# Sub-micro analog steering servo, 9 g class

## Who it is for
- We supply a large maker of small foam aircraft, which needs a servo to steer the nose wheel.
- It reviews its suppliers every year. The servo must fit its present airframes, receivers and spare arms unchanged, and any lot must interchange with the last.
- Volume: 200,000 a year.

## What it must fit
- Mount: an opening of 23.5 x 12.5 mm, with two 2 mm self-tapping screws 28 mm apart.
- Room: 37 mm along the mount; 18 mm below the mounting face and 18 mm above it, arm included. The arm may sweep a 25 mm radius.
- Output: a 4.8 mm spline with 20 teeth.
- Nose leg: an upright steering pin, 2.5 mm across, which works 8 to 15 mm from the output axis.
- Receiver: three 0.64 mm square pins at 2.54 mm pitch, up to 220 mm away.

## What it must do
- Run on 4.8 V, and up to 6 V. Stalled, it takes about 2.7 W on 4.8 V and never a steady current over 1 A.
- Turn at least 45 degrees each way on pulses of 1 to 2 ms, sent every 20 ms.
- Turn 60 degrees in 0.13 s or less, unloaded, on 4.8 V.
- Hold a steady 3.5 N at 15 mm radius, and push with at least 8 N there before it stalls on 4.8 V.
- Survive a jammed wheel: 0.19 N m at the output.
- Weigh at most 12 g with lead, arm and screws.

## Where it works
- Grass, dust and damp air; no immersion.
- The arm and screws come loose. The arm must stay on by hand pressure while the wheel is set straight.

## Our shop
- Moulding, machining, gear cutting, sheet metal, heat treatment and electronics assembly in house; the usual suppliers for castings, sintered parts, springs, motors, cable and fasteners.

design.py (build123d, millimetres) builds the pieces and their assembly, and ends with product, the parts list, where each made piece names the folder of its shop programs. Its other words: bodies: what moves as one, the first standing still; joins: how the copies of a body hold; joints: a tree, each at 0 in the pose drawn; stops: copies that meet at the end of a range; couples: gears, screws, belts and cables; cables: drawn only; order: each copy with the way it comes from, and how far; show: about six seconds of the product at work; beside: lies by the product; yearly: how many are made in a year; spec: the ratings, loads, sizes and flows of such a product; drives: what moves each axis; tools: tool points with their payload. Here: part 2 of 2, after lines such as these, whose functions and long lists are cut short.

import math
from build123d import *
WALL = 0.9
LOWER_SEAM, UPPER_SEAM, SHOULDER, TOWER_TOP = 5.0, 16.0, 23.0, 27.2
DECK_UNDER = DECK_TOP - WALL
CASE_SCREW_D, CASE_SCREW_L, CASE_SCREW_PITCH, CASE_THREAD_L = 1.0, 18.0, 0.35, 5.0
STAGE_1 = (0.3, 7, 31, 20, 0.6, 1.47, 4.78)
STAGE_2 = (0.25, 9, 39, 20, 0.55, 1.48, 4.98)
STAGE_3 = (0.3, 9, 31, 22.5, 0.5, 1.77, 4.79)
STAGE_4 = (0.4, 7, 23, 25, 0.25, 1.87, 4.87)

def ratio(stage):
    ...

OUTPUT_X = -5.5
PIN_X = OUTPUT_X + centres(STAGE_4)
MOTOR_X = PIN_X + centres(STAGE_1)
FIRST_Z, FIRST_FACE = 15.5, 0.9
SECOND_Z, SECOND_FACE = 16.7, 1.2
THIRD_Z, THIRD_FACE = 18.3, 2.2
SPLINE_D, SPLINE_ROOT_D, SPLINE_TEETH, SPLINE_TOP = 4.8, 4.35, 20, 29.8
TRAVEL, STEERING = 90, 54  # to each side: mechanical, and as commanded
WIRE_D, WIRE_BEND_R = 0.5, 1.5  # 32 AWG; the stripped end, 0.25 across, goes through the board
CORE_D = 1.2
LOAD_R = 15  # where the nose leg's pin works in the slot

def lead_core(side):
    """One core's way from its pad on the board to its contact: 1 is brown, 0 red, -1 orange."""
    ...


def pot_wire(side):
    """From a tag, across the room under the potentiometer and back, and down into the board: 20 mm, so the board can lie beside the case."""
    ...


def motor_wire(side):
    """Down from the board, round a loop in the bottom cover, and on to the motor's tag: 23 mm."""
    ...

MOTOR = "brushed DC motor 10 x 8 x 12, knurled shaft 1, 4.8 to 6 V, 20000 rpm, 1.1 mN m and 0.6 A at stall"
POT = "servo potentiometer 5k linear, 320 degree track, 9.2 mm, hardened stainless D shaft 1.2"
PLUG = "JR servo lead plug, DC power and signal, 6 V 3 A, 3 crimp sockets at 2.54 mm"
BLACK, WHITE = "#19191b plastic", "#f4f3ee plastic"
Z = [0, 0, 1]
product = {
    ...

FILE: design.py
    "pieces": {
        # The case is black nylon, as ABS doesn't fill its lips and screw columns
        "Bottom cover": {"folder": "bottom_cover", "material": "PA6", "finish": BLACK},
        "Middle case": {"folder": "middle_case", "material": "PA6", "finish": BLACK},
        "Top cover": {"folder": "top_cover", "material": "PA6", "finish": BLACK},
        "Label": {"folder": "label", "material": "PET", "finish": "#2c2c2e plastic"},
        "Motor pinion": {"folder": "motor_pinion", "material": "brass C360", "finish": "brass"},
        "Gear pin": {"folder": "gear_pin", "material": "bearing steel 100Cr6", "finish": "steel"},
        # Nylon and acetal take turns along the train; the third gear, which carries most on the least, is glass-filled
        "First gear": {"folder": "first_gear", "material": "PA6", "finish": WHITE},
        "Second gear": {"folder": "second_gear", "material": "acetal (POM)", "finish": WHITE},
        "Third gear": {"folder": "third_gear", "material": "PA6-GF30", "finish": WHITE},
        "Output gear": {"folder": "output_gear", "material": "acetal (POM)", "finish": WHITE},
        "Control board": {"folder": "control_board", "material": "FR4", "finish": "green plastic"},
        # Glass-filled, as a jam would bend the side of a plain nylon arm's slot for good
        "Slotted arm": {"folder": "slotted_arm", "material": "PA6-GF30", "finish": "#dddad6 plastic"},
        # The motor's magnets, windings and brushes, and the potentiometer's track and wiper, aren't drawn
        "Motor can": {"bought": MOTOR, "material": "steel", "finish": "zinc steel", "grams": 2.2},
        "Motor cap": {"bought": MOTOR, "material": "PA6", "finish": "black plastic", "grams": 0.2},
        "Motor rotor": {"bought": MOTOR, "material": "steel", "finish": "steel", "grams": 0.8},
        "Potentiometer body": {"bought": POT, "material": "PBT-GF30", "finish": "black plastic", "grams": 0.35},
        "Potentiometer shaft": {"bought": POT, "material": "stainless steel 420", "finish": "steel", "grams": 0.25},
        "Plug housing": {"bought": PLUG, "material": "PA6", "finish": BLACK, "grams": 0.18},
        "Plug contact": {"bought": PLUG, "material": "phosphor bronze", "finish": "nickel", "grams": 0.06},
        "Case screw": {"bought": "thread-forming screw for plastics 1 x 18, pan head, cross recess", "material": "steel", "finish": "nickel", "grams": 0.11,
                       "threads": [{"male": True, "d": CASE_SCREW_D, "pitch": -CASE_SCREW_PITCH, "from": [0, 0, CASE_THREAD_L - CASE_SCREW_L], "to": [0, 0, -CASE_SCREW_L]}]},
        "Mounting screw": {"bought": "self-tapping screw 2 x 8, washer head, cross recess", "material": "steel", "finish": "nickel", "grams": 0.24},
        "Arm screw": {"bought": "self-tapping screw 2.3 x 4.5, pan head, cross recess", "material": "steel", "finish": "blackened steel", "grams": 0.22},
    },
    "bodies": {
        "case": ["Middle case-1"],
        "output": ["Output gear-1", "Potentiometer shaft-1"],
        "third gear": ["Third gear-1"],
        "second gear": ["Second gear-1"],
        "first gear": ["First gear-1"],
        "rotor": ["Motor rotor-1", "Motor pinion-1"],
    },
    "joins": [
        ["Gear pin-1", "Middle case-1", "press"],
        # The potentiometer is keyed, and also snaps behind two barbs
        ["Potentiometer body-1", "Middle case-1", "press"],
        # A dab of glue only stops the motor rattling: its flats take the torque, and the bottom cover's rests keep it in
        ["Motor can-1", "Middle case-1", "glue"],
        ["Motor pinion-1", "Motor rotor-1", "press"],
        ["Output gear-1", "Potentiometer shaft-1", "press"],
        ["Label-1", "Top cover-1", "glue"],
    ],
    "joints": [
        {"name": "output", "type": "hinge", "on": "case", "moves": "output", "at": [OUTPUT_X, 0, TOWER_TOP - WALL], "axis": Z, "range": [-TRAVEL, TRAVEL]},
        {"name": "third gear", "type": "hinge", "on": "case", "moves": "third gear", "at": [PIN_X, 0, THIRD_Z + THIRD_FACE], "axis": Z},
        {"name": "second gear", "type": "hinge", "on": "case", "moves": "second gear", "at": [OUTPUT_X, 0, SECOND_Z + SECOND_FACE], "axis": Z},
        {"name": "first gear", "type": "hinge", "on": "case", "moves": "first gear", "at": [PIN_X, 0, FIRST_Z + FIRST_FACE], "axis": Z},
        {"name": "rotor", "type": "hinge", "on": "case", "moves": "rotor", "at": [MOTOR_X, 0, DECK_UNDER], "axis": Z},
    ],
    "stops": [{"joint": "output", "at": end, "between": ["Output gear-1", "Top cover-1"]} for end in (-TRAVEL, TRAVEL)],
    "couples": [
        {"follows": "third gear", "drive": "output", "ratio": -ratio(STAGE_4), "between": ["Third gear-1", "Output gear-1"]},
        {"follows": "second gear", "drive": "third gear", "ratio": -ratio(STAGE_3), "between": ["Second gear-1", "Third gear-1"]},
        {"follows": "first gear", "drive": "second gear", "ratio": -ratio(STAGE_2), "between": ["First gear-1", "Second gear-1"]},
        {"follows": "rotor", "drive": "first gear", "ratio": -ratio(STAGE_1), "between": ["Motor pinion-1", "First gear-1"]},
    ],
    # On 4.8 V, bridge and lead leave the 8 ohm motor 0.57 A: 1.04 mN m x 217 x 0.66 efficiency = 0.15 N m at stall.
    # Unloaded, 20000 rpm / 217 = 60 degrees in 0.11 s
    "drives": [{"joint": "output", "by": ["Motor can-1", "Motor rotor-1"], "rated": 0.055, "peak": 0.15, "speed": 540}],
    "tools": [{"on": "Output gear-1", "at": [OUTPUT_X + LOAD_R, 0, SPLINE_TOP], "payload_kg": 0.35}],
    # Supply: 4.8 to 6 V from the receiver, 0.57 to 0.7 A at stall, by the red core (J1.2) and the brown core (J1.1).
    # Command: a pulse of 1 to 2 ms every 20 ms, by the orange core (J1.3) to the servo chip U1.
    # Motor: by two wires (J2) from the H-bridge Q1 to Q4, rated 2.5 A against 1.3 A at a reversal, which U1's two drive pins switch; Q7 and Q8 give it its dead time.
    # Potentiometer: on U1's 2.5 V reference, by three wires (J3); its wiper is at the middle of the track when the output is centred.
    # There is no holding brake, fuse or stop button: when the pulses end, the bridge opens and the motor coasts.
    "cables": [
        *[{"d": CORE_D, "finish": colour, "through": lead_core(side)} for side, colour in ((1, "#7a4636 plastic"), (0, "#d8231f plastic"), (-1, "#f59a0c plastic"))],
        *[{"d": WIRE_D, "finish": colour, "through": pot_wire(side)} for side, colour in ((1, "red plastic"), (0, "white plastic"), (-1, "black plastic"))],
        *[{"d": WIRE_D, "finish": colour, "through": motor_wire(side)} for side, colour in ((1, "red plastic"), (-1, "black plastic"))],
    ],
    "order": [
        # Lead, motor and potentiometer are first soldered to the board in a jig; the board then hangs beside the case on the wires' slack
        {"put": ["Middle case-1"]},
        {"group": "motor", "steps": [
            {"put": ["Motor can-1", "Motor cap-1", "Motor rotor-1"]},
            {"put": ["Motor pinion-1"], "from": Z, "travel": 5},
        ]},
        {"put": ["@motor"], "from": [0, 0, -1], "travel": 20},
        {"put": ["Potentiometer body-1", "Potentiometer shaft-1"], "from": [0, 0, -1], "travel": 24},
        {"put": ["Gear pin-1"], "from": Z, "travel": 8},
        {"put": ["First gear-1"], "from": Z, "travel": 19},
        {"put": ["Second gear-1"], "from": Z, "travel": 23},
        {"put": ["Third gear-1"], "from": Z, "travel": 27},
        # It is pushed home on the tip of the potentiometer's shaft, which stands on an anvil
        {"put": ["Output gear-1"], "from": Z, "travel": 32},
        # The train is greased before the cover goes on
        {"put": ["Top cover-1"], "from": Z, "travel": 52},
        # The wires are folded in, and the board is pushed into its seat
        {"put": ["Control board-1"], "from": [0, 0, -1], "travel": 30},
        {"put": ["Bottom cover-1"], "from": [0, 0, -1], "travel": 42},
        {"put": [f"Case screw-{k}" for k in (1, 2, 3, 4)], "from": [0, 0, -1], "travel": 64},
        {"put": ["Label-1"], "from": Z, "travel": 60},
        {"put": ["Plug housing-1", "Plug contact-1", "Plug contact-2", "Plug contact-3"], "from": Z, "travel": 10},
        {"put": ["Slotted arm-1", "Mounting screw-1", "Mounting screw-2", "Arm screw-1"], "from": Z, "travel": 10},
    ],
    "beside": ["Slotted arm-1", "Mounting screw-1", "Mounting screw-2", "Arm screw-1"],
    "show": [
        {"move": {"output": STEERING}, "seconds": 0.9},
        {"move": {"output": -STEERING}, "seconds": 1.3},
        {"move": {"output": 0}, "seconds": 0.8},
        {"move": {"output": TRAVEL - 5}, "seconds": 0.9},
        {"move": {"output": 5 - TRAVEL}, "seconds": 1.4},
        {"move": {"output": 0}, "seconds": 0.9},
    ],
    "spec": {"grams": 10, "volts": 4.8, "watts": 2.7,
             "loads": [{"joint": "output", "newton_metres": 0.19}]},
}
